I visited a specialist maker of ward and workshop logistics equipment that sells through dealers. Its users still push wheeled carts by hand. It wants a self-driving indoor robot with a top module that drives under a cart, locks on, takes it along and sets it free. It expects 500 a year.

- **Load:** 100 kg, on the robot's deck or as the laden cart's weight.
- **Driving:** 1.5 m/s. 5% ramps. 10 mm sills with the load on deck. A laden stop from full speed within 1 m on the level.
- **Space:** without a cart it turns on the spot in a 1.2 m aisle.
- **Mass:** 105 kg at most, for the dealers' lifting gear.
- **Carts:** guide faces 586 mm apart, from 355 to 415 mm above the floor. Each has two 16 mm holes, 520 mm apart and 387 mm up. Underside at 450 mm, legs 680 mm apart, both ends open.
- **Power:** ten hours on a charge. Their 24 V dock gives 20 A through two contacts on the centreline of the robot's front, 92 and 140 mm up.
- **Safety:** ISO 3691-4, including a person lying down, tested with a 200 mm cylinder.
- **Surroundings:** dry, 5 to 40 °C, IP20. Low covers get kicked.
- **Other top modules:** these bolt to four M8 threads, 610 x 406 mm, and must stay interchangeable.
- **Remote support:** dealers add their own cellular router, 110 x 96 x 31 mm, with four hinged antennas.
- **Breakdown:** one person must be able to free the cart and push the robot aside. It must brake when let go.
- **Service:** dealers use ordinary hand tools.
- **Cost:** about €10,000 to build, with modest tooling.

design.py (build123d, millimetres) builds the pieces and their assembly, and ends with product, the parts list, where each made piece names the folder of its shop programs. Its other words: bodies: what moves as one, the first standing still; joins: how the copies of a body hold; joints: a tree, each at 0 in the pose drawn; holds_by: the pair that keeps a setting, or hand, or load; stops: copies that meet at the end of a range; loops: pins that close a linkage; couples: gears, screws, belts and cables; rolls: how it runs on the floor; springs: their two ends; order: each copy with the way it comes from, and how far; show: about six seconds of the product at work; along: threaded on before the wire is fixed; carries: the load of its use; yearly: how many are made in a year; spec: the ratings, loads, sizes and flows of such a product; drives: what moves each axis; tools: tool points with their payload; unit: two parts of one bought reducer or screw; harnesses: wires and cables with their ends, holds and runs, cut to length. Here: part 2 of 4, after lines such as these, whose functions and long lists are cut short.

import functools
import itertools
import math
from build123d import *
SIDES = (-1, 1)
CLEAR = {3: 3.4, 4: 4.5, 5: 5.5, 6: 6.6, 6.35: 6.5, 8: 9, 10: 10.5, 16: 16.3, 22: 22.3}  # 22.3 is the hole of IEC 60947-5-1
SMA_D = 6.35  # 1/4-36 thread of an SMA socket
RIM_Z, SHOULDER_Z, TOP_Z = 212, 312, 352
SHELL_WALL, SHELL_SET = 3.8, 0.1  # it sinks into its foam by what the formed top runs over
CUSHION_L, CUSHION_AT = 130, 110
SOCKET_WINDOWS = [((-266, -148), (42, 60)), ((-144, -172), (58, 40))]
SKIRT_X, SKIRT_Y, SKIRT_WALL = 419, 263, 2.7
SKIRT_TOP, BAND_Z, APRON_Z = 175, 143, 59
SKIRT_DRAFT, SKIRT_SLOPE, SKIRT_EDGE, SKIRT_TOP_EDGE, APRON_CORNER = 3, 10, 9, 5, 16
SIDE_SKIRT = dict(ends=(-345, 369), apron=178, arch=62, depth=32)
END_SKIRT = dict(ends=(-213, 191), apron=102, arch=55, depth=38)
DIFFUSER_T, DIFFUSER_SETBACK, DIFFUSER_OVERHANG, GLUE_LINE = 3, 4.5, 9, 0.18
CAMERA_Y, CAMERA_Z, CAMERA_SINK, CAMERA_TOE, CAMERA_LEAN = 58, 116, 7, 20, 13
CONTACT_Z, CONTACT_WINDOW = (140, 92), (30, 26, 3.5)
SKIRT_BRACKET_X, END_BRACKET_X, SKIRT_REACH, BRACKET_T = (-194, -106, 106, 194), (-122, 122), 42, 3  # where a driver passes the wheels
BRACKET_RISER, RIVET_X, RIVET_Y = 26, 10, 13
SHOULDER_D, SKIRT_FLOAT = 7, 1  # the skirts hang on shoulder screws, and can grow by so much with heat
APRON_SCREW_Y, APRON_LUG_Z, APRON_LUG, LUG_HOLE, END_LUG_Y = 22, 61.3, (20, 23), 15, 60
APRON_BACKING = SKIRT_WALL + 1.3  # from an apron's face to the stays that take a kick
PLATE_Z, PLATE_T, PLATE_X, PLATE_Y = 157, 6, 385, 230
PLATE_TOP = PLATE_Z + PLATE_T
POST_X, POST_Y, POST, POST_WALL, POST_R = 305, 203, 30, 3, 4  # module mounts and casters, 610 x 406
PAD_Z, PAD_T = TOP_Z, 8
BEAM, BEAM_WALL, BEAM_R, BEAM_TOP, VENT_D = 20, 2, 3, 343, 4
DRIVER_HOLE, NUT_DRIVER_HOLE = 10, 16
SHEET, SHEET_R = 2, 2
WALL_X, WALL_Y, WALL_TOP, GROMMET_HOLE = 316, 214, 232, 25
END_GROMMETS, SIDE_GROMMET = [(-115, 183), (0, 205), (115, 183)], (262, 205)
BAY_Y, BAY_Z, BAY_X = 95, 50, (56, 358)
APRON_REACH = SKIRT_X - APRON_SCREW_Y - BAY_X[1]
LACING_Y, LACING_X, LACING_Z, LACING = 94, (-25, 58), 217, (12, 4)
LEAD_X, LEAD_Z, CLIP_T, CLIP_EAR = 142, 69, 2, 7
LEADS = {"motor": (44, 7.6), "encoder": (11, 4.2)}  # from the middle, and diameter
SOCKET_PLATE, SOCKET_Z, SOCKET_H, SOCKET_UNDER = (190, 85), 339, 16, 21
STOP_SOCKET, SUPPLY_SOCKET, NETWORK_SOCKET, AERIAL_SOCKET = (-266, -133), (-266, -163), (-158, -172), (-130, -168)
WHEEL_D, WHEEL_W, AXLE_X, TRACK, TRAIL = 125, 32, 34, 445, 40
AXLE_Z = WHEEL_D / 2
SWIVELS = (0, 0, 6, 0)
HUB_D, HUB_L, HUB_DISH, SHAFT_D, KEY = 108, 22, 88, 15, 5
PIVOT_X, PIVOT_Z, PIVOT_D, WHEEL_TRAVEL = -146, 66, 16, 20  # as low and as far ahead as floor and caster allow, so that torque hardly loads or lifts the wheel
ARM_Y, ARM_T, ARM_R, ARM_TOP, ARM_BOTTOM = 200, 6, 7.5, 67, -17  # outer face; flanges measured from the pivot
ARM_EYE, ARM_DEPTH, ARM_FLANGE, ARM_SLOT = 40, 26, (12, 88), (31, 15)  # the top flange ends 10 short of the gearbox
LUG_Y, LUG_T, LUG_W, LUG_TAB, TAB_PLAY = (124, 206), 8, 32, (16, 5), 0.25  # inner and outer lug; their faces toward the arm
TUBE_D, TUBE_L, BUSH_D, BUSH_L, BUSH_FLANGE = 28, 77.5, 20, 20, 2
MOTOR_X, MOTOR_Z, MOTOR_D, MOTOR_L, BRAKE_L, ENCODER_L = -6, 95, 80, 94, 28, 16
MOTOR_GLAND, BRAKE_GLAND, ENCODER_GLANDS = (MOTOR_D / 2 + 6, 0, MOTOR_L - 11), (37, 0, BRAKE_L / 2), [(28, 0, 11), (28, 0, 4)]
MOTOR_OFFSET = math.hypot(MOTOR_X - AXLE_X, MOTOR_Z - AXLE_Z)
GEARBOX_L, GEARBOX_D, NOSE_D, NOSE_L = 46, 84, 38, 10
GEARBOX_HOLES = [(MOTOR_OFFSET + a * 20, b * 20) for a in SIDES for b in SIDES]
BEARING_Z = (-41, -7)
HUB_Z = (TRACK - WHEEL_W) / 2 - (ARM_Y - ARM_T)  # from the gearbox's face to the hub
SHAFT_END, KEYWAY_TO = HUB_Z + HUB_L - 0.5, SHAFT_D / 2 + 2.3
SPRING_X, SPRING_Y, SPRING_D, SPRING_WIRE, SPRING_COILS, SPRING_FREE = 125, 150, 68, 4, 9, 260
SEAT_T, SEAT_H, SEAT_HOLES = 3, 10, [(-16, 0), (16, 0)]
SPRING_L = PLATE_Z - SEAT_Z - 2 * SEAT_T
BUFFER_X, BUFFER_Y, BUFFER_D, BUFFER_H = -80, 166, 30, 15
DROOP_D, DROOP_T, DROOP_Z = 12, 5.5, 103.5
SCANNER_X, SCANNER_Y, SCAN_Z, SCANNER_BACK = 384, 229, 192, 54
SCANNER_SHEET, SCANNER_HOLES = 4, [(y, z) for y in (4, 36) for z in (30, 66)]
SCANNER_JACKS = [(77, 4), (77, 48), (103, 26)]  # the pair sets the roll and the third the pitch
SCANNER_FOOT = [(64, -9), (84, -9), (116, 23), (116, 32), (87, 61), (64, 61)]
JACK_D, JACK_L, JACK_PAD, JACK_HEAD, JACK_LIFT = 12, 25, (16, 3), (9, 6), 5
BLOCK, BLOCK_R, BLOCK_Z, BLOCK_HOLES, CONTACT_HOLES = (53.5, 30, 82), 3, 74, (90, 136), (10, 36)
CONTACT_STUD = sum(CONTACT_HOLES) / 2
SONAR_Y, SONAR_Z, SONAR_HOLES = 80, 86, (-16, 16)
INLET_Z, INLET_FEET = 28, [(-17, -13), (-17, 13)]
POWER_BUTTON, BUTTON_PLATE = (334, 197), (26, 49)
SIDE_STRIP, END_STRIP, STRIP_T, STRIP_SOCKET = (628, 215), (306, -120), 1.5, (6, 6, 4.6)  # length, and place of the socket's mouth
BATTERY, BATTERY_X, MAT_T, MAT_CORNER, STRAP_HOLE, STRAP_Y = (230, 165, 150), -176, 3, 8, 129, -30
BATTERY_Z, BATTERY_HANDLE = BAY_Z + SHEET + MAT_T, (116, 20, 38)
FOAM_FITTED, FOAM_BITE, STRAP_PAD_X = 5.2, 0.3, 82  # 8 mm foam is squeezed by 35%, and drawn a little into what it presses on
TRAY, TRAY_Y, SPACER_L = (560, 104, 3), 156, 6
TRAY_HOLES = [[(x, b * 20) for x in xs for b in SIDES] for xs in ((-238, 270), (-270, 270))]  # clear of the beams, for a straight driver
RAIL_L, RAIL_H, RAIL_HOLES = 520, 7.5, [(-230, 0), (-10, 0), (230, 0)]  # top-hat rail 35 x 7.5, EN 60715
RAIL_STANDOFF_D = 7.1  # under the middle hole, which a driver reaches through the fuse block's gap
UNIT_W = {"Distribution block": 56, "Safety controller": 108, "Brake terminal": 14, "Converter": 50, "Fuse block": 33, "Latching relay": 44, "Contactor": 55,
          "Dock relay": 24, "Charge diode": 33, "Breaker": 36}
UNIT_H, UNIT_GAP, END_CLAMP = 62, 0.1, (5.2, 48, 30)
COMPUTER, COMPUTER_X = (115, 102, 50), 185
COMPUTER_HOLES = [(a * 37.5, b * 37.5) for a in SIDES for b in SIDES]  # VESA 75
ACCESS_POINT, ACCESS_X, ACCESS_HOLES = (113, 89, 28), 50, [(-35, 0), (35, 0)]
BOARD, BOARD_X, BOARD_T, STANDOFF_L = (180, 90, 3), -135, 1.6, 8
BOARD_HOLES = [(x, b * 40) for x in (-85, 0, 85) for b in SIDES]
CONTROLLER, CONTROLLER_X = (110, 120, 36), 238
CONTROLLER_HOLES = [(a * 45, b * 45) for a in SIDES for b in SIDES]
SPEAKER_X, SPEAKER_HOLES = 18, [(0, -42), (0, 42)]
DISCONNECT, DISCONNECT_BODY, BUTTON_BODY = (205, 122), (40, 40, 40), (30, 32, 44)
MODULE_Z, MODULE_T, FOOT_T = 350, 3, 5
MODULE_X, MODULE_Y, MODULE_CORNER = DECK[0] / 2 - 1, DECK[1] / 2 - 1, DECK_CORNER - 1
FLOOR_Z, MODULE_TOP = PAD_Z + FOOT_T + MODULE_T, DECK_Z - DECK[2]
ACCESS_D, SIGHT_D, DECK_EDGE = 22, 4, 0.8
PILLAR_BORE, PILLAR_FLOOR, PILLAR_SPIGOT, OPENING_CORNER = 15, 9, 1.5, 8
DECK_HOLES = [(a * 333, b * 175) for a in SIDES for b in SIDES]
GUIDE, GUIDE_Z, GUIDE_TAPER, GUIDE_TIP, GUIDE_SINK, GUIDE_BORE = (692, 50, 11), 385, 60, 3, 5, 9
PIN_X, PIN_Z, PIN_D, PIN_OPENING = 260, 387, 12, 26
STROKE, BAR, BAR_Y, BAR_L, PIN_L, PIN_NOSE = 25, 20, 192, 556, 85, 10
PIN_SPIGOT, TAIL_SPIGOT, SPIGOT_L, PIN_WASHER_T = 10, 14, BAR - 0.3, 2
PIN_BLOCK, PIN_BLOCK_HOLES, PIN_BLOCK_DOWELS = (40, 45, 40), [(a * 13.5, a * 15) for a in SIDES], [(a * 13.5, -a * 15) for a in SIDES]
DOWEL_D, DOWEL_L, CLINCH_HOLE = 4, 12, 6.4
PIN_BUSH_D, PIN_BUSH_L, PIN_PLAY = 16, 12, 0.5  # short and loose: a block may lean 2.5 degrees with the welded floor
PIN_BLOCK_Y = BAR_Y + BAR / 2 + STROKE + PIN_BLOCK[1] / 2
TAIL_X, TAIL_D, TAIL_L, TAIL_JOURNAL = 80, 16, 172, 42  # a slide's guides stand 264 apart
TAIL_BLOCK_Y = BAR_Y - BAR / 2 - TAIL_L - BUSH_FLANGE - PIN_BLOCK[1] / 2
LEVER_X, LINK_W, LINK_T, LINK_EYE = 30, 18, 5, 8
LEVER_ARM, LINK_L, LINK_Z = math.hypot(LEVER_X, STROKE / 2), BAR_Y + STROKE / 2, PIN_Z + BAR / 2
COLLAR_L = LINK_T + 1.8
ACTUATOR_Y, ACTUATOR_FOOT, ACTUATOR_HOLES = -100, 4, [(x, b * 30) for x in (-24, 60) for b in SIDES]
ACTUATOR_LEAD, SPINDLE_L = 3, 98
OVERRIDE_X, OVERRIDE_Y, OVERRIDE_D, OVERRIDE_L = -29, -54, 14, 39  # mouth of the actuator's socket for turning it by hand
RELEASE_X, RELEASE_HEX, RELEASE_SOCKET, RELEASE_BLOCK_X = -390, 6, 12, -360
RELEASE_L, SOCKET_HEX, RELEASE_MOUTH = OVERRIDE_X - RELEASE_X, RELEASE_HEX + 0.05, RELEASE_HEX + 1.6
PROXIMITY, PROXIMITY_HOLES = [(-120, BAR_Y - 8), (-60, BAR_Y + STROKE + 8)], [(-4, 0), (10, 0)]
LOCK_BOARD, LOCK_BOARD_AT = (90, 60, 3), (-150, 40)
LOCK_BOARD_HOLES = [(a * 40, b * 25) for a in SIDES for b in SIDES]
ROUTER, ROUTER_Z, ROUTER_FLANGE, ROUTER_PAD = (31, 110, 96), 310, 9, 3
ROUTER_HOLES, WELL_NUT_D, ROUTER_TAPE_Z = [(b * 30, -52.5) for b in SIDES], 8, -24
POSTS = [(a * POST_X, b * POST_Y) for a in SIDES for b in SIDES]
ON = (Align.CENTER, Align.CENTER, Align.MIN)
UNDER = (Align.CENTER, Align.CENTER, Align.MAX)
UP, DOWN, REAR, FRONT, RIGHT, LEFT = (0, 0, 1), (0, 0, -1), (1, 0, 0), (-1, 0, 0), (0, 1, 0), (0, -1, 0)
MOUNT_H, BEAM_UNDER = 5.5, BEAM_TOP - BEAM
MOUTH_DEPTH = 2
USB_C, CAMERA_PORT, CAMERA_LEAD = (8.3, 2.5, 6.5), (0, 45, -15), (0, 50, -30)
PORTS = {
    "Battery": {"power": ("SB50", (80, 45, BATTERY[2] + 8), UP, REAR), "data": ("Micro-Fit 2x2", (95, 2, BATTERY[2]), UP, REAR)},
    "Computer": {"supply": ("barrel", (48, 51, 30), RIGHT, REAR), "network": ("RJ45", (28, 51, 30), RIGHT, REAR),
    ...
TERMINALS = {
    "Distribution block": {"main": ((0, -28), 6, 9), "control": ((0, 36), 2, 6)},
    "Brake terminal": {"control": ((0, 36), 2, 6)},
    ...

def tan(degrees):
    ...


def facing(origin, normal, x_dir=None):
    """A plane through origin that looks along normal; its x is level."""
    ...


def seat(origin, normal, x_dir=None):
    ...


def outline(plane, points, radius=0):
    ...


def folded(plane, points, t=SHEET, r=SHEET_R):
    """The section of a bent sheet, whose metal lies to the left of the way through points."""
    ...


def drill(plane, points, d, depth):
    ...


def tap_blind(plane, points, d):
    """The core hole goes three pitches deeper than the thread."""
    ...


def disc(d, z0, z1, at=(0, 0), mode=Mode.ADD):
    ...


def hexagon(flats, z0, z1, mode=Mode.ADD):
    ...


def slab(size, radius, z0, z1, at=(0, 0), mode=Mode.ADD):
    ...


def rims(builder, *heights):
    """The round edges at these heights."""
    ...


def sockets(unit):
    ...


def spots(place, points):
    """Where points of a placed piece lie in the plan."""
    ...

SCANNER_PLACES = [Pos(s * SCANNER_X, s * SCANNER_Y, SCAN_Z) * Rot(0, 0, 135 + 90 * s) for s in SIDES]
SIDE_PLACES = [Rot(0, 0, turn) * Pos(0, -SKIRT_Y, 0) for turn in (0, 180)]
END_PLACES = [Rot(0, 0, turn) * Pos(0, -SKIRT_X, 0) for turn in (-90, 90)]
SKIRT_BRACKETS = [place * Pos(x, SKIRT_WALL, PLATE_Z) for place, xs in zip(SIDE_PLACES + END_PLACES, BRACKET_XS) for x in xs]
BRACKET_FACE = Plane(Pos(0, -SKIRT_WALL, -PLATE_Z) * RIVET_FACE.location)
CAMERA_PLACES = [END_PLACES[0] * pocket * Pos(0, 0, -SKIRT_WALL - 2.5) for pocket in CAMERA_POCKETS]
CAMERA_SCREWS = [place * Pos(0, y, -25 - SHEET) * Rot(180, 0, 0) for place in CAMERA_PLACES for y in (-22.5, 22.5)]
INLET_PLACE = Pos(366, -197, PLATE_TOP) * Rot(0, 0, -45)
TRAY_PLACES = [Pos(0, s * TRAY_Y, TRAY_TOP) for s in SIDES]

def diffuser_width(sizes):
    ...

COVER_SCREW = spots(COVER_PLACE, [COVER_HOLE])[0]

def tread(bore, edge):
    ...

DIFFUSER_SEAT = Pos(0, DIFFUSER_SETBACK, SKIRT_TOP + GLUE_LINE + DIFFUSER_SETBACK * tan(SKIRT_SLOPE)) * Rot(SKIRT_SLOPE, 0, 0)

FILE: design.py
def box_tube(size, wall, radius, length):
    with BuildPart() as tube:
        slab((size, size), radius, 0, length)
        slab((size - 2 * wall, size - 2 * wall), radius - wall, 0, length, mode=Mode.SUBTRACT)
    return tube.part


def make_post():
    return box_tube(POST, POST_WALL, POST_R, PAD_Z - PAD_T - PLATE_TOP)


def make_side_beam():
    length = 2 * POST_X - POST
    with BuildPart() as tube:
        add(box_tube(BEAM, BEAM_WALL, BEAM_R, length))
        drill(facing((0, -BEAM / 2, length / 2), LEFT), [(0, 0)], VENT_D, BEAM_WALL)
    return tube.part


END_BEAM_HOLE = facing((0, -BEAM / 2, POST_Y - POST / 2 + STRAP_Y), LEFT)


def make_end_beam():
    """Its vent goes right through, and lets a driver down to the battery strap's screw."""
    with BuildPart() as tube:
        add(box_tube(BEAM, BEAM_WALL, BEAM_R, 2 * POST_Y - POST))
        drill(END_BEAM_HOLE, [(0, 0)], DRIVER_HOLE, BEAM)
    return tube.part


def make_mounting_pad():
    """Caps a post, and takes the M8 bolt of a top module."""
    with BuildPart() as pad:
        slab((POST, POST), POST_R, -PAD_T, 0)
        Hole(4)
    return pad.part


def make_socket_plate():
    with BuildPart() as plate:
        with BuildSketch() as blank:
            with Locations((BEAM / 2 - POST_X, BEAM / 2 - POST_Y)):
                Rectangle(*SOCKET_PLATE, align=Align.MIN)
            chamfer(blank.vertices().sort_by_distance((-POST_X, -POST_Y, 0))[0], 16)
            fillet(blank.vertices().sort_by_distance((0, 0, 0))[0], 10)
        extrude(amount=-SHEET)
        for at, thread in ((STOP_SOCKET, 16), (SUPPLY_SOCKET, 16), (NETWORK_SOCKET, 16), (AERIAL_SOCKET, SMA_D)):
            drill(Plane.XY, [at], CLEAR[thread], SHEET)
        drill(Plane.XY, TRAY_STUDS[:2], NUT_DRIVER_HOLE, SHEET)
    return plate.part


def lacing(length):
    with BuildPart() as bar:
        Box(length, *LACING, align=UNDER)
    return bar.part


def make_lacing_bar():
    return lacing(2 * (WALL_X - SHEET))


def make_cross_bar():
    return lacing(2 * LACING_Y - LACING[0])


LEAD_CLIPS = {name: [Pos(LEAD_X, s * y, LEAD_Z) * Rot(0, 0, 90 - 90 * s) for s in SIDES] for name, (y, _) in LEADS.items()}
LEAD_HOLES = [(s * (y + d / 2 + CLIP_EAR), 0) for y, d in LEADS.values() for s in SIDES]


def make_lead_bar():
    """Spans the rear bay ahead of the motor controller. Clips hold the leads of the sprung drives on it, so that their plugs lie still."""
    with BuildPart() as bar:
        add(lacing(2 * (BAY_Y - SHEET)))
        drill(Plane.XY, LEAD_HOLES, 4, LACING[1])
    return bar.part


def make_pivot_lug():
    """Drawn about the suspension's pivot, with y up. Its tab locates it in a slot of the chassis plate."""
    with BuildPart() as plate:
        with BuildSketch():
            Rectangle(LUG_W, PLATE_Z - PIVOT_Z, align=(Align.CENTER, Align.MIN))
            Rectangle(LUG_TAB[0], PLATE_Z - PIVOT_Z + LUG_TAB[1], align=(Align.CENTER, Align.MIN))
            Circle(LUG_W / 2)
        extrude(amount=LUG_T / 2, both=True)
        Hole(CLEAR[10] / 2)
    return plate.part


LUGS = [(PIVOT_X, s * (y + a * LUG_T / 2)) for y, a in zip(LUG_Y, SIDES) for s in SIDES]
BUFFERS = [(BUFFER_X, s * BUFFER_Y) for s in SIDES]
SPRINGS = [(SPRING_X, s * SPRING_Y) for s in SIDES]
SEAT_SCREWS = [(x + u, y + v) for x, y in SPRINGS for u, v in SEAT_HOLES]
SKIRT_SCREWS = [p for place in SKIRT_BRACKETS for p in spots(place, [(0, SKIRT_REACH)])]
SCANNER_SCREWS = [p for place in SCANNER_PLACES for p in spots(place, SCANNER_JACKS)]
TRAY_STUDS = [p for place, holes in zip(TRAY_PLACES, TRAY_HOLES) for p in spots(place, holes)]
RAIL_STANDOFF = spots(TRAY_PLACES[1], RAIL_HOLES[1:2])
INLET_SCREWS = spots(INLET_PLACE, INLET_FEET)
STRAP_SCREWS = [(BATTERY_X + a * STRAP_HOLE, STRAP_Y) for a in SIDES]
SPEAKER_SCREWS = [(SPEAKER_X + x, y) for x, y in SPEAKER_HOLES]
PLATE_THREADS = {4: INLET_SCREWS + SPEAKER_SCREWS, 5: SKIRT_SCREWS + SCANNER_SCREWS + TRAY_STUDS + STRAP_SCREWS + SEAT_SCREWS + [COVER_SCREW], 6: BUFFERS, 8: SPRINGS}


# ---------------------------------------------------------------- suspension and drive wheels

GEARBOX_PLACES = [seat((AXLE_X, s * (ARM_Y - ARM_T), AXLE_Z), (0, s, 0), (MOTOR_X - AXLE_X, 0, MOTOR_Z - AXLE_Z)) for s in SIDES]
MOTOR_PLACES = [seat((MOTOR_X, s * (ARM_Y - ARM_T - GEARBOX_L), MOTOR_Z), (0, -s, 0), REAR) for s in SIDES]


def make_right_arm():
    """Trailing arm about its pivot, with its outer face on y = 0. The top flange meets the buffers, the bottom one carries the spring."""
    axle, spring = (AXLE_X - PIVOT_X, AXLE_Z - PIVOT_Z), SPRING_X - PIVOT_X
    high, low, (start, stop) = ARM_TOP - 15, ARM_BOTTOM + 15, ARM_FLANGE
    screws = [(GEARBOX_PLACES[1] * Pos(*p)).position for p in GEARBOX_HOLES]
    with BuildPart() as arm:
        with BuildSketch(Plane.XZ) as web:
            Polygon((0, high), (-ARM_EYE / 2, 12), (-ARM_EYE / 2, -12), (-8, -ARM_DEPTH), (start, -ARM_DEPTH), (spring - 56, ARM_BOTTOM), (spring - 32, low),
                    (spring + 24, low), (spring + 24, 22), (axle[0], ARM_TOP), (stop + 18, ARM_TOP), (stop + 8, high), align=None)
            with Locations((axle[0], axle[1] - 20)):
                SlotCenterToCenter(40, NOSE_D + 0.4, rotation=90, mode=Mode.SUBTRACT)
            Circle(TUBE_D / 2 + 0.1, mode=Mode.SUBTRACT)
            with Locations(*[(p.X - PIVOT_X, p.Z - PIVOT_Z) for p in screws]):
                Circle(CLEAR[6] / 2, mode=Mode.SUBTRACT)
        extrude(amount=ARM_T, dir=LEFT)
        extrude(folded(Plane.YZ.offset(start), [(0, high), (0, ARM_TOP), (BUFFER_Y - BUFFER_D / 2 - 1 - ARM_Y, ARM_TOP)], ARM_T, ARM_R), amount=stop - start, dir=REAR)
        extrude(folded(Plane.YZ.offset(spring), [(SPRING_Y - 24 - ARM_Y, ARM_BOTTOM), (0, ARM_BOTTOM), (0, low)], ARM_T, ARM_R), amount=24, both=True)
        spring_face = facing((spring, SPRING_Y - ARM_Y, ARM_BOTTOM + ARM_T), UP)
        drill(spring_face, SEAT_HOLES, 5, ARM_T)
        drill(spring_face, [(0, 0)], CLEAR[8], ARM_T)
        with BuildSketch(Plane.XY.offset(ARM_TOP)), Locations((BUFFER_X - PIVOT_X, BUFFER_Y - ARM_Y)):
            SlotOverall(*ARM_SLOT)
        extrude(amount=-ARM_T, mode=Mode.SUBTRACT)
    return arm.part


def make_left_arm():
    with BuildPart() as arm:
        add(mirror(make_right_arm(), Plane.XZ, mode=Mode.PRIVATE))
    return arm.part


def make_pivot_tube():
    with BuildPart() as tube:
        Cylinder(TUBE_D / 2, TUBE_L, align=ON)
        Hole(BUSH_D / 2)
        chamfer(rims(tube, 0, TUBE_L), 0.5)
    return tube.part


def make_pivot_bush():
    """Flanged bronze bush, ISO 2795; z = 0 is under the flange."""
    with BuildPart() as bush:
        disc(BUSH_D + 0.04, BUSH_FLANGE - BUSH_L, 0)
        disc(24, 0, BUSH_FLANGE)
        Hole(PIVOT_D / 2 + 0.015)
        chamfer(rims(bush, BUSH_FLANGE - BUSH_L, BUSH_FLANGE), 0.4)
    return bush.part


def shoulder_screw(d, length, thread, reach, head, high):
    """z = 0 is the shoulder's end."""
    with BuildPart() as screw:
        disc(thread, -reach, 0)
        disc(d - 0.03, 0, length)
        disc(head, length, length + high)
        chamfer(rims(screw, -reach, length + high) + [max(rims(screw, 0), key=lambda e: e.radius)], thread / 20)
        hexagon(d // 2, length + high / 2, length + high, Mode.SUBTRACT)
    return screw.part


def make_pivot_sleeve():
    """The pivot bolt clamps it between the lugs. It keeps 0.05 of play in the pressed bushes, and leaves them 0.5 endways."""
    length = LUG_Y[1] - LUG_Y[0]
    with BuildPart() as sleeve:
        disc(PIVOT_D - 0.06, 0, length)
        chamfer(rims(sleeve, 0, length), 0.6)
        Hole(CLEAR[10] / 2)
    return sleeve.part


def make_droop_stop():
    """Hangs from the chassis plate through a slot in the arm's top flange, with a buffer above and below it. Its screw takes the 800 N of a hanging wheel in line."""
    height = PLATE_Z - DROOP_Z
    with BuildPart() as stem:
        disc(BUFFER_D + 3, -DROOP_T, 0)
        disc(DROOP_D, 0, height)
        chamfer(rims(stem, -DROOP_T, height), 0.5)
        Hole(CLEAR[6] / 2)
    return stem.part


def make_spring_seat():
    """The M8 rod that draws the spring down for fitting passes through its middle."""
    with BuildPart() as spigot:
        disc(SPRING_D + 1, 0, SEAT_T)
        disc(SPRING_D - 2 * SPRING_WIRE - 2, SEAT_T, SEAT_H)
        chamfer(rims(spigot, SEAT_H), 2)
        Hole(CLEAR[8] / 2)
        drill(Plane.XY.offset(SEAT_H), SEAT_HOLES, CLEAR[5], SEAT_H)
    return spigot.part


def make_spring():
    """It is long and soft, so that the wheel keeps its load in a hollow: 1.1 N/mm and 181 N, or 2.5 N/mm and 273 N at the wheel.

    Its fitted force is held within 10 N: more would lift the empty robot's rear casters when the brakes close."""
    with BuildPart() as spring:
        Cylinder(SPRING_D / 2, SPRING_L, align=ON)
        Hole(SPRING_D / 2 - SPRING_WIRE)
    return spring.part


def make_buffer():
    """Its bore grips the droop stop's stem."""
    return ring(DROOP_D - 0.2, BUFFER_D, BUFFER_H)


def make_gearbox():
    """Its mounting face is z = 0, the output on the z axis, the motor toward +x."""
    with BuildPart() as case:
        with BuildSketch():
            lean = math.asin((GEARBOX_D - NOSE_D) / 2 / MOTOR_OFFSET)
            flank = [(x - d / 2 * math.sin(lean), d / 2 * math.cos(lean)) for x, d in ((MOTOR_OFFSET, GEARBOX_D), (0, NOSE_D))]
            Polygon(*flank, *[(x, -y) for x, y in flank[::-1]], align=None)
            Circle(NOSE_D / 2)
            with Locations((MOTOR_OFFSET, 0)):
                Circle(GEARBOX_D / 2)
        extrude(amount=-GEARBOX_L)
        disc(NOSE_D, 0, NOSE_L)
        chamfer(rims(case, NOSE_L), 0.6)
        disc(27, BEARING_Z[0] - 2, NOSE_L, mode=Mode.SUBTRACT)
        for z in BEARING_Z:
            disc(32, z, z + 9, mode=Mode.SUBTRACT)
        disc(30, BEARING_Z[1] + 9, NOSE_L, mode=Mode.SUBTRACT)
        drill(Plane.XY, GEARBOX_HOLES, 6, 14)
    return case.part


def make_output_shaft():
    end = SHAFT_END
    with BuildPart() as shaft:
        disc(SHAFT_D, BEARING_Z[0], HUB_Z)
        disc(19, BEARING_Z[0] + 9, BEARING_Z[1])
        disc(26, BEARING_Z[0] + 12, BEARING_Z[1] - 3)  # last gear of the train, without its teeth
        disc(20, BEARING_Z[1] + 9, HUB_Z)
        disc(SHAFT_D - 0.02, HUB_Z, end)
        chamfer(rims(shaft, end), 0.6)
        with Locations((SHAFT_D / 2 - 3, 0, HUB_Z + HUB_L / 2)):
            add(make_key(), mode=Mode.SUBTRACT)
        disc(6, end - 17, end, mode=Mode.SUBTRACT)
    return shaft.part


def make_key():
    """DIN 6885 A 5 x 5 x 18, lying on x = 0."""
    with BuildPart() as key:
        with BuildSketch(Plane.YZ):
            SlotOverall(18, KEY, rotation=90)
        extrude(amount=KEY)
    return key.part


def ring(bore, outside, width):
    with BuildPart() as part:
        Cylinder(outside / 2, width, align=ON)
        Hole(bore / 2)
    return part.part


def make_bearing_inner_ring():
    return ring(SHAFT_D, 20.4, 9)


def make_bearing_outer_ring():
    return ring(20.5, 32, 9)


def make_lip_seal():
    return ring(20, 30, 7)


def make_motor():
    """Stands on the gearbox; its leads leave toward +x."""
    with BuildPart() as motor:
        disc(MOTOR_D - 4, 0, MOTOR_L)
        disc(MOTOR_D, 0, 12)
        disc(MOTOR_D, MOTOR_L - 22, MOTOR_L)
        with Locations(facing(MOTOR_GLAND, REAR)):
            Cylinder(7, 8, align=UNDER)
    return motor.part


def make_brake():
    with BuildPart() as brake:
        disc(66, 0, BRAKE_L)
        chamfer(rims(brake, BRAKE_L), 2)
        with Locations(facing(BRAKE_GLAND, REAR)):
            Cylinder(4, 6, align=UNDER)
    return brake.part


def make_encoder():
    """Two separate pick-ups, each with its lead: one for the motor controller, one for the safety controller."""
    with BuildPart() as encoder:
        disc(48, 0, ENCODER_L)
        fillet(rims(encoder, ENCODER_L), 2)
        with Locations(*[facing(gland, REAR) for gland in ENCODER_GLANDS]):
            Cylinder(3.2, 7, align=UNDER)
    return encoder.part


def make_wheel_hub():
    with BuildPart() as hub:
        Cylinder(HUB_D / 2, WHEEL_W, align=ON)
        disc(HUB_DISH, HUB_L, WHEEL_W, mode=Mode.SUBTRACT)
        fillet(rims(hub, HUB_L), 3)
        Hole(SHAFT_D / 2)  # H7, with the keyway of DIN 6885
        chamfer(rims(hub, 0, WHEEL_W), 0.5)
        Box(KEYWAY_TO, KEY, HUB_L, align=(Align.MIN, Align.CENTER, Align.MIN), mode=Mode.SUBTRACT)
    return hub.part


def make_drive_tread():
    return tread(HUB_D, 4)


def make_hub_washer():
    return ring(6.6, 22, 2)


# ---------------------------------------------------------------- brackets

def make_skirt_bracket():
    """Riveted under a skirt's top, whose inner face is y = 0. Its foot slides under the chassis plate on z = 0."""
    tab = [(y, SKIRT_TOP - SKIRT_WALL + (y + SKIRT_WALL) * tan(SKIRT_SLOPE) - PLATE_Z) for y in (BRACKET_RISER, 4)]
    with BuildPart() as bracket:
        extrude(folded(Plane.YZ, [(SKIRT_REACH + 11, 0), (BRACKET_RISER, 0), *tab], BRACKET_T, BRACKET_T), amount=18, both=True)
        with BuildSketch(), Locations((0, SKIRT_REACH)):
            SlotCenterToCenter(2 * SKIRT_FLOAT, SHOULDER_D + 0.4)
        extrude(amount=-BRACKET_T, mode=Mode.SUBTRACT)
        drill(BRACKET_FACE, [(a * RIVET_X, 0) for a in SIDES], CLEAR[3], SKIRT_WALL + BRACKET_T + 1)
    return bracket.part


def make_apron_lug():
    """Screwed to the frame on x = 0, once the pivot bolts are in. A shoulder screw pins the apron's bottom flange to its underside, z = 0."""
    with BuildPart() as lug:
        extrude(folded(Plane.XZ, [(0, APRON_LUG[1]), (0, 0), (APRON_REACH + 8, 0)], BRACKET_T, BRACKET_T), amount=APRON_LUG[0] / 2, both=True)
        drill(Plane.XY.offset(BRACKET_T), [(APRON_REACH, 0)], 5, BRACKET_T)
        drill(facing((0, 0, LUG_HOLE), FRONT), [(0, 0)], 5, BRACKET_T)
    return lug.part


JACK_FACE = Plane.XY.offset(PLATE_TOP + JACK_LIFT + SCANNER_SHEET - SCAN_Z)

def make_scanner_bracket():
    """In the scanner's frame. Its foot stands clear of the chassis plate on three levelling screws."""
    foot = JACK_FACE.origin.Z - SCANNER_SHEET
    with BuildPart() as bracket:
        extrude(folded(Plane.XZ.offset(6), [(SCANNER_BACK, 78), (SCANNER_BACK, foot), (SCANNER_JACKS[0][0], foot)], SCANNER_SHEET, SCANNER_SHEET), amount=54, dir=RIGHT)
        extrude(outline(JACK_FACE, SCANNER_FOOT, 2), amount=SCANNER_SHEET, dir=DOWN)
        drill(facing((SCANNER_BACK + SCANNER_SHEET, 0, 0), REAR), SCANNER_HOLES, CLEAR[5], SCANNER_SHEET)
        drill(JACK_FACE, SCANNER_JACKS, JACK_D, SCANNER_SHEET)
    return bracket.part


def make_sensor_bracket():
    """Lies on the front bay's end wall; its two wings turn the cameras toward each other."""
    back = (CAMERA_PLACES[1] * Pos(0, 0, -25 - SHEET)).position
    wing = [(back.X - (y - back.Y) * tan(CAMERA_TOE), y) for y in (46, 86)]
    half = [(-BAY_X[1], 26), *wing]
    with BuildPart() as bracket:
        extrude(folded(Plane.XY.offset(80), [(x, -y) for x, y in half[::-1]] + half), amount=68, dir=UP)
        drill(facing((-BAY_X[1], 0, 0), REAR), [(0, z) for z in BLOCK_HOLES], CLEAR[6], SHEET)
        for screw in CAMERA_SCREWS:
            drill(Plane(screw), [(0, 0)], CLEAR[3], SHEET)
    return bracket.part


def make_contact_block():
    """Insulates the dock contacts. Its nose is x = 0."""
    with BuildPart() as block:
        Box(*BLOCK, align=(Align.MIN, Align.CENTER, Align.MIN))
        fillet(block.edges().filter_by(Axis.Z), BLOCK_R)
        tap_blind(facing((BLOCK[0], 0, -BLOCK_Z), REAR), [(0, z) for z in BLOCK_HOLES], 6)
        for s, z in zip(SIDES, CONTACT_Z):
            tap_blind(facing((0, s * BLOCK[1] / 2, z - BLOCK_Z), (0, s, 0)), [(-s * x, 0) for x in CONTACT_HOLES], 4)
    return block.part


def make_dock_contact():
    """Bent round the block's nose. A clinched stud takes the lead, so that no plastic lies in the joint."""
    side = BLOCK[1] / 2 + SHEET
    with BuildPart() as contact:
        extrude(folded(Plane.XY, [(-SHEET, side), (-SHEET, -side), (CONTACT_HOLES[1] + 8, -side)]), amount=14, both=True)
        drill(facing((0, -side, 0), LEFT), [(x, 0) for x in CONTACT_HOLES], CLEAR[4], SHEET)
        drill(facing((0, -side, 0), LEFT), [(CONTACT_STUD, 0)], 4, SHEET)
    return contact.part


def make_inlet_bracket():
    with BuildPart() as bracket:
        extrude(folded(Plane.XZ, [(-24, 0), (0, 0), (0, INLET_Z + 18)], BRACKET_T, BRACKET_T), amount=20, both=True)
        drill(facing((0, 0, INLET_Z), REAR), [(0, 0)], CLEAR[22], BRACKET_T)
        drill(Plane.XY.offset(BRACKET_T), INLET_FEET, CLEAR[4], BRACKET_T)
    return bracket.part


def make_battery_strap():
    """Presses the battery onto its mat, through two foam pads. Its feet are on z = 0."""
    side, top, tip = BATTERY[0] / 2 + 1, BATTERY_Z + BATTERY[2] + FOAM_FITTED - PLATE_TOP, STRAP_HOLE + 6.5
    with BuildPart() as strap:
        extrude(folded(Plane.XZ, [(-tip, 0), (-side, 0), (-side, top), (side, top), (side, 0), (tip, 0)]), amount=12, both=True)
        drill(Plane.XY.offset(SHEET), [(a * STRAP_HOLE, 0) for a in SIDES], CLEAR[5], SHEET)
    return strap.part


def tray(holes):
    """Its top is z = 0."""
    with BuildPart() as plate:
        slab(TRAY, 6, -TRAY[2], 0)
        for d, points in holes:
            drill(Plane.XY, points, d, TRAY[2])
    return plate.part


UNIT_SCREWS = [(COMPUTER_X + x, y) for x, y in COMPUTER_HOLES] + [(ACCESS_X + x, y) for x, y in ACCESS_HOLES]
BOARD_POSTS = [(BOARD_X + x, y) for x, y in BOARD_HOLES]


def make_computer_tray():
    return tray([(CLEAR[5], TRAY_HOLES[0]), (CLEAR[4], UNIT_SCREWS), (3, BOARD_POSTS)])


def make_power_tray():
    return tray([(CLEAR[5], TRAY_HOLES[1]), (CLEAR[4], RAIL_HOLES)])


def bare_board(size, holes):
    with BuildPart() as board:
        slab(size, size[2], 0, BOARD_T)
        drill(Plane.XY.offset(BOARD_T), holes, 3.2, BOARD_T)
    return board.part


def make_interface_board():
    return bare_board(BOARD, BOARD_HOLES)


def make_lock_board():
    return bare_board(LOCK_BOARD, LOCK_BOARD_HOLES)


# ---------------------------------------------------------------- module floor and cart lock

# Each slide has two pins that point out, and a long tail rod that points in and keeps it from racking: x, side, way. Bushes and collars are greased.
SLIDE_RODS = [(x, s, way) for s in SIDES for x, way in ((-PIN_X, s), (PIN_X, s), (-s * TAIL_X, -s))]
ROD_SEATS = [seat((x, s * BAR_Y + way * BAR / 2, PIN_Z), (0, way, 0)) for x, s, way in SLIDE_RODS]
ROD_BACKS = [place * seat((0, 0, -BAR), DOWN) for place in ROD_SEATS]
PIN_BLOCKS = [seat((x, s * (PIN_BLOCK_Y if way == s else TAIL_BLOCK_Y), FLOOR_Z), UP, (s, 0, 0)) for x, s, way in SLIDE_RODS]
PIN_BLOCKS += [seat((RELEASE_BLOCK_X, OVERRIDE_Y, FLOOR_Z), UP, RIGHT)]  # the seventh is the hand release's bearing
PIN_BLOCK_SCREWS = [p for place in PIN_BLOCKS for p in spots(place, PIN_BLOCK_HOLES)]
DOWELS = [p for place in PIN_BLOCKS for p in spots(place, PIN_BLOCK_DOWELS)]
BUSH_SEAT = facing((0, PIN_BLOCK[1] / 2, PIN_Z - FLOOR_Z), RIGHT)
ACTUATOR_SCREWS = [(x, ACTUATOR_Y + y) for x, y in ACTUATOR_HOLES]
PROXIMITY_SCREWS = [(x + u, y + v) for x, y in PROXIMITY for u, v in PROXIMITY_HOLES]
LOCK_BOARD_POSTS = [(LOCK_BOARD_AT[0] + x, LOCK_BOARD_AT[1] + y) for x, y in LOCK_BOARD_HOLES]
BAR_EYES = [(s * LEVER_X, s * BAR_Y, LINK_Z) for s in SIDES]
LEVER_EYES = [(s * LEVER_X, -s * STROKE / 2, LINK_Z) for s in SIDES]
LOCK_PIVOTS = [*BAR_EYES, (0, 0, LINK_Z - LINK_T)]


def make_module_floor():
    """Its top is z = 0."""
    with BuildPart() as floor:
        slab((2 * (MODULE_X - MODULE_T), 2 * (MODULE_Y - MODULE_T)), MODULE_CORNER - MODULE_T, -MODULE_T, 0)
        for at, size in SOCKET_WINDOWS:
            slab(size, 8, -MODULE_T, 0, at, Mode.SUBTRACT)
        for d, points in ((CLEAR[8], POSTS), (CLEAR[6], DECK_HOLES), (CLEAR[5], [(0, 0)]), (CLINCH_HOLE, PIN_BLOCK_SCREWS + ACTUATOR_SCREWS), (DOWEL_D + 0.2, DOWELS),
                          (3, PROXIMITY_SCREWS + LOCK_BOARD_POSTS)):
            drill(Plane.XY, points, d, MODULE_T)
    return floor.part


def make_module_foot():
    return ring(CLEAR[8], 50, FOOT_T)


def make_load_pillar():
    """Carries the deck over a post, and centres it by a spigot; the M8 bolt goes down through it."""
    height = MODULE_TOP - FLOOR_Z + PILLAR_SPIGOT
    with BuildPart() as pillar:
        disc(29, 0, height - PILLAR_SPIGOT)
        disc(ACCESS_D - 0.5, 0, height)
        with Locations((0, 0, height)):
            CounterBoreHole(CLEAR[8] / 2, PILLAR_BORE / 2, height - PILLAR_FLOOR)
        chamfer(rims(pillar, 0, height), 0.5)
    return pillar.part


def pillar(d, height, thread):
    with BuildPart() as post:
        disc(d, 0, height)
        chamfer(rims(post, 0, height), 0.5)
        tap_blind(Plane.XY.offset(height), [(0, 0)], thread)
        tap_blind(facing((0, 0, 0), DOWN), [(0, 0)], thread)
    return post.part


def make_deck_pillar():
    return pillar(19, MODULE_TOP - FLOOR_Z, 6)


def make_apron_stay():
    return pillar(19, SKIRT_X - APRON_BACKING - BAY_X[1], 6)


def make_lever_post():
    return pillar(29, LINK_Z - LINK_T - FLOOR_Z, 5)


def make_pin_block():
    with BuildPart() as block:
        Box(*PIN_BLOCK, align=ON)
        drill(BUSH_SEAT, [(0, 0)], PIN_BUSH_D, PIN_BLOCK[1])
        chamfer(block.edges().filter_by(GeomType.CIRCLE).sort_by(Axis.Y)[-1], 0.5)
        drill(Plane.XY.offset(PIN_BLOCK[2]), PIN_BLOCK_HOLES, CLEAR[5], PIN_BLOCK[2])
        for dowel in PIN_BLOCK_DOWELS:
            disc(DOWEL_D, 0, DOWEL_L - MODULE_T, dowel, Mode.SUBTRACT)
            with Locations((*dowel, DOWEL_L - MODULE_T)):
                Cone(DOWEL_D / 2, 0, 0.3 * DOWEL_D, align=ON, mode=Mode.SUBTRACT)
    return block.part


def make_pin_bush():
    """z = 0 is under the flange."""
    with BuildPart() as bush:
        disc(PIN_BUSH_D + 0.05, -PIN_BUSH_L, 0)
        disc(19, 0, BUSH_FLANGE)
        Hole((PIN_D + PIN_PLAY) / 2)
        chamfer(rims(bush, -PIN_BUSH_L, BUSH_FLANGE), 0.5)
    return bush.part


BAR_SEATS = [(x, way, PIN_SPIGOT if way == s else TAIL_SPIGOT) for x, s, way in SLIDE_RODS if s > 0]


def make_slide_bar():
    """Drawn as the right one; the middle hole takes the actuator's screw on the left one."""
    with BuildPart() as bar:
        Box(BAR_L, BAR, BAR)
        for x, way, d in BAR_SEATS:
            with Locations(seat((x, way * BAR / 2, 0), (0, way, 0))):
                CounterSinkHole(d / 2, d / 2 + 0.3, BAR, 90)
        drill(facing((0, BAR / 2, 0), RIGHT), [(0, 0)], CLEAR[6], BAR)
        drill(Plane.XY.offset(BAR / 2), [(LEVER_X, 0)], 5, BAR)
    return bar.part


def make_link():
    with BuildPart() as link:
        with BuildSketch():
            SlotCenterToCenter(LINK_L, LINK_W, rotation=90)
        extrude(amount=LINK_T)
        drill(Plane.XY.offset(LINK_T), [(0, s * LINK_L / 2) for s in SIDES], LINK_EYE, LINK_T)
    return link.part


def make_lever():
    with BuildPart() as lever:
        with BuildSketch():
            SlotCenterToCenter(2 * LEVER_ARM, LINK_W + 2)
        extrude(amount=LINK_T)
        Hole(LINK_EYE / 2)
        drill(Plane.XY.offset(LINK_T), [(s * LEVER_ARM, 0) for s in SIDES], 5, LINK_T)
    return lever.part


def make_pivot_collar():
    """A screw clamps it; link or lever turns on it, under its flange."""
    with BuildPart() as collar:
        disc(LINK_EYE - 0.06, 0, COLLAR_L)
        disc(13, LINK_T + 0.3, COLLAR_L)
        chamfer(rims(collar, 0), 0.3)
        Hole(2.6)
    return collar.part


def make_actuator():
    """Screw tube along -y, with the motor beside it; it stands on z = 0."""
    axis = PIN_Z - FLOOR_Z
    with BuildPart() as case:
        with BuildSketch(Plane.XZ):
            RectangleRounded(34, axis + 17, 6, align=(Align.CENTER, Align.MIN))
            with Locations((34, 20)):
                Circle(19)
            with Locations((30, 7)):
                Rectangle(44, 14)
        extrude(amount=58, both=True)
        drill(facing((0, -58, axis), LEFT), [(0, 0)], 16.1, SPINDLE_L)
        drill(facing((OVERRIDE_X, OVERRIDE_Y - ACTUATOR_Y, axis), FRONT), [(0, 0)], OVERRIDE_D + 0.1, OVERRIDE_L + 0.1)
        slab((98, 74), 5, 0, ACTUATOR_FOOT, (18, 0))
        drill(Plane.XY.offset(ACTUATOR_FOOT), ACTUATOR_HOLES, CLEAR[5], ACTUATOR_FOOT)
    return case.part


def make_actuator_rod():
    with BuildPart() as rod:
        disc(16, -90, 0)
        disc(10.1, -90, -20, mode=Mode.SUBTRACT)
        disc(6, -14, 0, mode=Mode.SUBTRACT)
    return rod.part


def make_actuator_spindle():
    """The lead screw with its mitre gear, without thread and teeth"""
    with BuildPart() as spindle:
        disc(16, 0, 12)
        disc(10, 12, SPINDLE_L)
    return spindle.part


SET_SCREW_SEAT = facing((0, OVERRIDE_D / 2, -RELEASE_SOCKET / 2), RIGHT)


def make_actuator_override():
    """Turns the lead screw through a pair of mitre gears, with or without power; its socket's mouth is z = 0."""
    with BuildPart() as shaft:
        disc(OVERRIDE_D, -OVERRIDE_L, 0)
        hexagon(SOCKET_HEX, -RELEASE_SOCKET, 0, Mode.SUBTRACT)
        drill(SET_SCREW_SEAT, [(0, 0)], 4, OVERRIDE_D / 2)
    return shaft.part


def make_release_shaft():
    """Leads the actuator's override out to the module's front, which a coupled cart leaves open."""
    with BuildPart() as shaft:
        hexagon(RELEASE_HEX, 0, RELEASE_L)
    return shaft.part


def release_sleeve():
    with BuildPart() as sleeve:
        disc(PIN_D - 0.04, -RELEASE_SOCKET, RELEASE_SOCKET)
        chamfer(rims(sleeve, -RELEASE_SOCKET, RELEASE_SOCKET), 0.5)
        with Locations(*[seat((0, 0, s * RELEASE_SOCKET), (0, 0, s)) for s in SIDES]):
            CounterSinkHole(RELEASE_HEX / 2, RELEASE_MOUTH / 2, RELEASE_SOCKET, 90)
    return sleeve.part


def make_release_socket():
    """The shaft fills one half, and a 6 mm key the other: just over eight turns draw all four pins in. It lies below the wall's face."""
    with BuildPart() as socket:
        add(release_sleeve())
        hexagon(SOCKET_HEX, -RELEASE_SOCKET, RELEASE_SOCKET, Mode.SUBTRACT)
    return socket.part


def make_proximity_switch():
    with BuildPart() as switch:
        slab((36, 12), 2, 0, 15)
        drill(Plane.XY.offset(15), PROXIMITY_HOLES, 3.2, 15)
        drill(Plane.XY.offset(15), PROXIMITY_HOLES, 6.5, 7)
    return switch.part


# ---------------------------------------------------------------- bought electrics

def make_battery():
    with BuildPart() as pack:
        Box(*BATTERY, align=ON)
        fillet(pack.edges(), 6)
        slab((44, 24), 3, BATTERY[2], BATTERY[2] + 8, PORTS["Battery"]["power"][1][:2])
        with BuildSketch(Plane.XZ) as handle, Locations((0, BATTERY[2])):
            RectangleRounded(BATTERY_HANDLE[0], 2 * BATTERY_HANDLE[2], 16)
            RectangleRounded(BATTERY_HANDLE[0] - 16, 2 * BATTERY_HANDLE[2] - 16, 8, mode=Mode.SUBTRACT)
        extrude(handle.sketch, amount=BATTERY_HANDLE[1] / 2, both=True)
        sockets("Battery")
    return pack.part


def make_battery_mat():
    with BuildPart() as mat:
        slab((BATTERY[0] - 10, BATTERY[1] - 10), MAT_CORNER, 0, MAT_T)
    return mat.part


def foam(length, width, gap):
    with BuildPart() as tape:
        Box(length, width, gap + FOAM_BITE, align=ON)
    return tape.part


def make_shell_cushion():
    return foam(CUSHION_L, 12, TOP_Z - SHELL_WALL - BEAM_TOP)


def make_strap_pad():
    return foam(50, 24, FOAM_FITTED)


def make_router_tape():
    return foam(25, 25, ROUTER_PAD)


def make_din_rail():
    with BuildPart() as rail:
        hat = [(-17.5, RAIL_H - 1), (-13.5, RAIL_H - 1), (-13.5, 0), (13.5, 0), (13.5, RAIL_H - 1), (17.5, RAIL_H - 1)]
        extrude(folded(Plane.YZ, hat, 1, 0.8), amount=RAIL_L / 2, both=True)
        drill(Plane.XY.offset(1), RAIL_HOLES, CLEAR[4], 1)
    return rail.part


def rail_case(width, depth, height):
    """Clips over the top-hat rail, whose flanges lie under z = 0."""
    with BuildPart() as case:
        with BuildSketch(Plane.YZ):
            half = [(17.6, 0), (17.6, -1.05), (16.9, -1.05), (18, -4), (depth / 2, -4), (depth / 2, height)]
            Polygon(*half, *[(-y, z) for y, z in half[::-1]], align=None)
        extrude(amount=width / 2, both=True)
    return case.part


def make_end_clamp():
    return rail_case(*END_CLAMP)


def rail_unit(name):
    with BuildPart() as unit:
        add(rail_case(UNIT_W[name], 84, UNIT_H))
        if name in TERMINALS:
            slab((UNIT_W[name] - 2, 30), 2, UNIT_H, UNIT_H + 8)
        sockets(name)
    return unit.part


def cased_unit(name, size, holes):
    with BuildPart() as unit:
        slab(size, 4, 0, size[2])
        fillet(unit.edges().group_by(Axis.Z)[-1], 2)
        drill(facing((0, 0, 0), DOWN), holes, 4, 7)
        sockets(name)
    return unit.part


def make_computer():
    return cased_unit("Computer", COMPUTER, COMPUTER_HOLES)


def make_access_point():
    return cased_unit("Access point", ACCESS_POINT, ACCESS_HOLES)


def make_motor_controller():
    return cased_unit("Motor controller", CONTROLLER, CONTROLLER_HOLES)


def make_speaker():
    """Sounds down through the chassis plate."""
    with BuildPart() as speaker:
        slab((64, 98), 8, 0, 3)
        disc(58, 3, 14)
        disc(36, 14, 26)
        with Locations((0, 0, 0)):
            Cone(24, 8, 10, align=ON, mode=Mode.SUBTRACT)
        drill(Plane.XY.offset(3), SPEAKER_HOLES, CLEAR[4], 3)
    return speaker.part


def make_camera():
    """Depth camera 90 x 25 x 25; it looks along z from z = 0."""
    with BuildPart() as camera:
        slab((25, 90), 6, -25, 0)
        drill(Plane.XY, [(0, 32), (0, 18), (0, 5), (0, -32)], 8, 1)
        drill(facing((0, 0, -25), DOWN), [(0, -22.5), (0, 22.5)], 3, 4)
        with Locations(facing(CAMERA_PORT, RIGHT)):
            Box(*USB_C, align=UNDER, mode=Mode.SUBTRACT)
    return camera.part


def make_camera_plug():
    """Right-angle USB-C plug, in the camera's frame."""
    with BuildPart() as plug:
        with Locations(facing(CAMERA_PORT, RIGHT)):
            Box(USB_C[0] + 0.04, USB_C[1] + 0.04, USB_C[2], align=UNDER)  # tight in the socket's springs
        slab((12, 10), 3, CAMERA_LEAD[2] + 6, CAMERA_PORT[2] + 4, CAMERA_LEAD[:2])
        disc(6, CAMERA_LEAD[2], CAMERA_LEAD[2] + 6, CAMERA_LEAD[:2])
    return plug.part


def make_sonar():
    """Two transducers that look out of a front wheel well, toward +y; its back is x = 0."""
    face = [(-3, 28), (-17, 19)]
    with BuildPart() as sonar:
        extrude(outline(Plane.XY, [(0, -8), (0, 28), *face, (-17, -8)]), amount=26, both=True)
        middle, way = (Vector(face[0]) + Vector(face[1])) / 2, Vector(face[1]) - Vector(face[0])
        drill(facing(middle, (way.Y, -way.X, 0)), [(0, -13), (0, 13)], 14, 2)
        drill(facing((0, 0, 0), REAR), [(0, z) for z in SONAR_HOLES], 4, 10)
    return sonar.part


def light_strip(length, mouth):
    """Its LEDs, 10 mm apart, shine out of z = 0; the socket on its back opens toward +x."""
    with BuildPart() as strip:
        Box(length, DIFFUSER_T, STRIP_T, align=ON)
        with Locations((mouth, 0, STRIP_T)):
            Box(*STRIP_SOCKET, align=(Align.MAX, Align.CENTER, Align.MIN))
    return strip.part


def make_side_light_strip():
    return light_strip(*SIDE_STRIP)


def make_end_light_strip():
    return light_strip(*END_STRIP)


def make_panel_socket():
    """M12 bulkhead coupler with an M16 x 1.5 body, which takes a plug at each end; the panel's face is z = 0."""
    with BuildPart() as socket:
        hexagon(19, 0, 4)
        disc(15, -SOCKET_UNDER, SOCKET_H)
        disc(16, -11, 0)
        for z, insert in ((SOCKET_H - 9, 0), (-SOCKET_UNDER, 1)):
            disc(12.2, z, z + 9, mode=Mode.SUBTRACT)
            disc(8.2, z + insert, z + insert + 8)
    return socket.part


def make_panel_button():
    """The power button; a plug goes into its back."""
    with BuildPart() as button:
        disc(18, 0, 2)
        disc(12, 2, 4)
        disc(16, -20, 0)
        slab((8.4, 5.6), 0.5, -20, MOUTH_DEPTH - 20, mode=Mode.SUBTRACT)
    return button.part


def make_brake_release():
    """Key switch, drawn in its running position, the only one in which the key comes out."""
    with BuildPart() as switch:
        disc(20, 0, 6)
        chamfer(rims(switch, 6), 1.5)
        disc(16, -20, 0)
        slab((1.8, 7), 0.5, -8, 6, mode=Mode.SUBTRACT)
        slab((10.4, 5.6), 0.5, -20, MOUTH_DEPTH - 20, mode=Mode.SUBTRACT)
    return switch.part


def make_charge_inlet():
    with BuildPart() as inlet:
        disc(28, 0, 4)
        disc(22, -20, 0)
        disc(17, -10, 4, mode=Mode.SUBTRACT)
        for x in (-4, 4):
            disc(3, -10, 0, (x, -2))
            disc(1.5, -10, -3, (x / 2, 4.5))  # pilot pins, which the charger's plug bridges
    return inlet.part


def make_disconnect_knob():
    with BuildPart() as knob:
        disc(36, 0, 8)
        slab((34, 9), 3, 8, 22)
        disc(22, -15, 0)
    return knob.part


def switch_body(size):
    """Screws onto the M22 stem of its operator from behind the panel, whose back is z = 0."""
    with BuildPart() as body:
        slab(size, 3, -size[2], 0)
        disc(22, -15, 0, mode=Mode.SUBTRACT)
    return body.part


def make_disconnect_switch():
    return switch_body(DISCONNECT_BODY)


def make_button_contacts():
    return switch_body(BUTTON_BODY)


def make_grommet():
    """Its groove takes a wall that lies under z = 0."""
    with BuildPart() as grommet:
        disc(GROMMET_HOLE + 4, -SHEET - 2, -SHEET)
        disc(GROMMET_HOLE, -SHEET, 0)
        disc(GROMMET_HOLE + 4, 0, 2)
        Hole(GROMMET_HOLE / 2 - 2)
    return grommet.part


def make_lead_clip(name):
    """Rubber-lined P-clip round a lead that runs along x; it stands on z = 0."""
    r = LEADS[name][1] / 2
    with BuildPart() as clip:
        with BuildSketch(Plane.YZ):
            Rectangle(r + CLIP_EAR + 5.5, CLIP_T, align=Align.MIN)
            with Locations((0, r + CLIP_T)):
                Circle(r + CLIP_T)
                Circle(r, mode=Mode.SUBTRACT)
        extrude(amount=LACING[0] / 2, both=True)
        drill(Plane.XY.offset(CLIP_T), [(0, r + CLIP_EAR)], CLEAR[4], CLIP_T)
    return clip.part


def make_tie_mount():
    """Adhesive base with a bridge along x."""
    with BuildPart() as mount:
        slab((20, 20), 2, 0, 1.5)
        slab((12, 7), 1, 1.5, MOUNT_H)
        with Locations((0, 0, 1.5)):
            Box(6, 7, 2.2, align=ON, mode=Mode.SUBTRACT)
    return mount.part


# ---------------------------------------------------------------- fasteners

KEYS = {"ISO4762": {3: 2.5, 4: 3, 5: 4, 6: 5, 8: 6, 10: 8}, "ISO7380": {3: 2, 4: 2.5, 5: 3, 6: 4}, "ISO10642": {3: 2, 6: 4}}
# Every screw, and the casters' stems, come with a nylon locking patch, DIN 267-28.
SCREWS = {"Gearbox screw": "ISO7380 M6x16", "Hub screw": "ISO7380 M6x16", "Seat screw": "ISO4762 M5x16", "Clip screw": "ISO7380 M4x6", "Lug screw": "ISO7380 M5x8",
          "Cover screw": "ISO7380 M5x8", "Scanner screw": "ISO4762 M5x10", "Scanner foot screw": "ISO4762 M5x30", "Pivot bolt": "ISO4762 M10x110",
          "Strap screw": "ISO4762 M5x8", "Inlet screw": "ISO7380 M4x8", "Speaker screw": "ISO4762 M4x8", "Controller screw": "ISO7380 M4x8",
          "Unit screw": "ISO7380 M4x8", "Rail screw": "ISO7380 M4x8", "Board screw": "ISO7380 M3x6", "Camera screw": "ISO7380 M3x5",
          "Block screw": "ISO7380 M6x16", "Contact screw": "ISO7380 M4x12", "Sonar screw": "ISO7380 M4x10", "Module bolt": "ISO4762 M8x25",
          "Pillar screw": "ISO7380 M6x16", "Deck screw": "ISO10642 M6x20", "Hatch screw": "ISO10642 M3x6", "Lever screw": "ISO7380 M5x12",
          "Floor screw": "ISO7380 M5x12", "Collar screw": "ISO7380 M5x16", "Rod screw": "ISO4762 M6x30", "Switch screw": "ISO4762 M3x12",
          "Router screw": "ISO7380 M4x16", "Droop screw": "ISO4762 M6x65", "Pin screw": "ISO4762 M5x12", "Pin block screw": "ISO4762 M5x45", "Actuator screw": "ISO7380 M5x10"}


@functools.cache
def make_screw(name):
    standard, size = SCREWS[name].split()
    d, length = map(int, size[1:].split("x"))
    with BuildPart() as screw:
        disc(d, -length, 0)
        chamfer(rims(screw, -length), 0.1 * d)
        if standard == "ISO4762":
            top = d
            disc({3: 5.5, 4: 7, 5: 8.5, 6: 10, 8: 13, 10: 16}[d], 0, top)
            chamfer(rims(screw, top), 0.08 * d)
        elif standard == "ISO7380":
            top, r = 0.55 * d, {3: 5.7, 4: 7.6, 5: 9.5, 6: 10.5}[d] / 2
            revolve(outline(Plane.XZ, [(0, 0), (r, 0), (r, 0.15 * top), (0.88 * r, 0.42 * top), (0.5 * r, top), (0, top)]), Axis.Z)
        else:
            top = 0
            Cone(d / 2, 1.12 * d, 0.62 * d, align=UNDER)
        hexagon(KEYS[standard][d], top - 0.45 * d, top, Mode.SUBTRACT)
    return screw.part


def make_nut(thread, flats, height):
    with BuildPart() as nut:
        hexagon(flats, 0, height)
        Hole(thread / 2)
    return nut.part


def make_standoff():
    with BuildPart() as standoff:
        hexagon(5.5, 0, STANDOFF_L)
        disc(3, -5, 0)
        disc(3, 2, STANDOFF_L, mode=Mode.SUBTRACT)
    return standoff.part


def make_guide_screw():
    return shoulder_screw(4, GUIDE[2] - GUIDE_SINK, 3, 4, 7, 3)


def make_skirt_screw():
    return shoulder_screw(SHOULDER_D, BRACKET_T + 0.1, 5, 5.5, 11, 3)


def make_apron_screw():
    return shoulder_screw(SHOULDER_D, 4, 5, 5.5, 11, 3)


def make_levelling_screw():
    """Hollow, M12 x 1, with a captive, hardened ball-seat pad that stands on a masked spot of the chassis plate.

    The foot screw clamps it down through its own bore, and a nut locks it in the scanner's bracket."""
    with BuildPart() as screw:
        disc(JACK_PAD[0], 0, JACK_PAD[1])
        disc(JACK_D, JACK_PAD[1], JACK_L - JACK_HEAD[1])
        chamfer(rims(screw, JACK_L - JACK_HEAD[1]), 0.6)
        hexagon(JACK_HEAD[0], JACK_L - JACK_HEAD[1], JACK_L)
        Hole(3)
    return screw.part


def make_set_screw():
    with BuildPart() as screw:
        disc(4, -4, 0)
        chamfer(rims(screw, -4), 0.4)
        hexagon(2, -2.3, 0, Mode.SUBTRACT)
    return screw.part


def make_skirt_rivet():
    """As set, with its countersunk head flush under z = 0 and its shank swollen to fill the hole."""
    r, head, grip = CLEAR[3] / 2, 3.3, SKIRT_WALL + BRACKET_T
    with BuildPart() as rivet:
        revolve(outline(Plane.XZ, [(0.9, -0.1), (head - 0.04, -0.1), (r, r - head - 0.06), (r, -grip), (2.5, -grip), (2.5, -grip - 1.2), (1.6, -grip - 3), (0.9, -grip - 3)]), Axis.Z)
    return rivet.part


def make_contact_stud():
    with BuildPart() as stud:
        disc(4, 0, 10)
        chamfer(rims(stud, 10), 0.4)
    return stud.part


def make_lock_nut(thread, flats, body, height):
    with BuildPart() as nut:
        hexagon(flats, 0, body)
        disc(flats - 0.4, body, height)
        chamfer(rims(nut, height), 0.5)
        Hole(thread / 2)
    return nut.part


def make_pin_washer():
    return ring(CLEAR[5], 18, PIN_WASHER_T)


def make_clinch_nut():
    with BuildPart() as nut:
        disc(CLINCH_HOLE, -0.9, 0)
        disc(8.7, 0, 2)
        Hole(2.5)
    return nut.part


def make_dowel():
    """Half-length grooved pin; its plain end starts at z = 0."""
    with BuildPart() as pin:
        disc(DOWEL_D, 0, DOWEL_L / 2)
        disc(DOWEL_D + 0.08, DOWEL_L / 2, DOWEL_L)
        chamfer(rims(pin, 0, DOWEL_L), 0.4)
    return pin.part


def make_tray_stud():
    """Screwed into the chassis plate; its upper thread locates the tray."""
    with BuildPart() as stud:
        hexagon(8, 0, SPACER_L)
        disc(5, -PLATE_T, SPACER_L + 11)
        chamfer(rims(stud, -PLATE_T, SPACER_L + 11), 0.6)
    return stud.part


def make_rail_standoff():
    """Clinched into the chassis plate. It carries the middle of the power tray, and takes the rail's middle screw under the fuse block"""
    return ring(4, RAIL_STANDOFF_D, PLATE_T + SPACER_L)


def make_well_nut():
    """Rubber sleeve with an M4 brass thread; its flange pads the router."""
    with BuildPart() as nut:
        disc(12, -ROUTER_PAD, 0)
        disc(WELL_NUT_D, -14, -ROUTER_PAD)
        disc(WELL_NUT_D + 1, -11, -ROUTER_PAD - SHELL_WALL - 0.3)  # bulges behind the wall
        Hole(2)
    return nut.part


# ---------------------------------------------------------------- assembly

FORK_PLACES = [Pos(x, y) * Rot(0, 0, turn) for (x, y), turn in zip(POSTS, SWIVELS)]
CASTER_AXLES = [place * seat((TRAIL, 0, AXLE_Z), LEFT) for place in FORK_PLACES]
GROMMET_PLACES = [seat((a * WALL_X, y, z), (a, 0, 0)) for a in SIDES for y, z in END_GROMMETS] + [seat((-SIDE_GROMMET[0], s * WALL_Y, SIDE_GROMMET[1]), (0, s, 0)) for s in SIDES]
STRIP_PLACES = [place * DIFFUSER_SEAT * seat((sum(sizes["ends"]) / 2, diffuser_width(sizes), DIFFUSER_T / 2), RIGHT, way)
                for place, sizes, way in zip(SIDE_PLACES + END_PLACES, (SIDE_SKIRT, SIDE_SKIRT, END_SKIRT, END_SKIRT), (FRONT, REAR, REAR, REAR))]
BEAM_MIDDLES = [Pos(0, s * POST_Y, BEAM_TOP) for s in SIDES] + [Pos(a * POST_X, 0, BEAM_TOP) * Rot(0, 0, 90) for a in SIDES]
GUIDE_PLACES = [seat((0, s * MODULE_Y, GUIDE_Z), (0, s, 0)) for s in SIDES]
BLOCK_X = -BAY_X[1] - SHEET - BLOCK[0]
CONTACT_PLACES = [Pos(BLOCK_X, 0, z) * Rot(turn, 0, 0) for z, turn in zip(CONTACT_Z, (0, 180))]

CONTACT_STUDS = [place * seat((CONTACT_STUD, -BLOCK[1] / 2, 0), LEFT) for place in CONTACT_PLACES]
SONAR_PLACES = [Pos(-BAY_X[1], s * SONAR_Y, SONAR_Z) * Rot(turn, 0, 0) for s, turn in zip(SIDES, (180, 0))]
TOP_SOCKETS = (STOP_SOCKET, SUPPLY_SOCKET, NETWORK_SOCKET)
DISCONNECT_PLACE = seat((DISCONNECT[0], BAY_Y, DISCONNECT[1]), RIGHT)
BUTTON_PLACE = seat((POWER_BUTTON[0], -WALL_Y, POWER_BUTTON[1]), LEFT)
RELEASE_PLACE = seat((DISCONNECT[0], -BAY_Y, DISCONNECT[1]), LEFT)
OVERRIDE_PLACE = seat((OVERRIDE_X, OVERRIDE_Y, PIN_Z), FRONT)
SPINDLE_PLACE = seat((0, OVERRIDE_Y - OVERRIDE_D / 2 - 0.5, PIN_Z), LEFT)
SKIRT_PLACES = list(zip(SIDE_PLACES + END_PLACES, (SIDE_SKIRT, SIDE_SKIRT, END_SKIRT, END_SKIRT)))
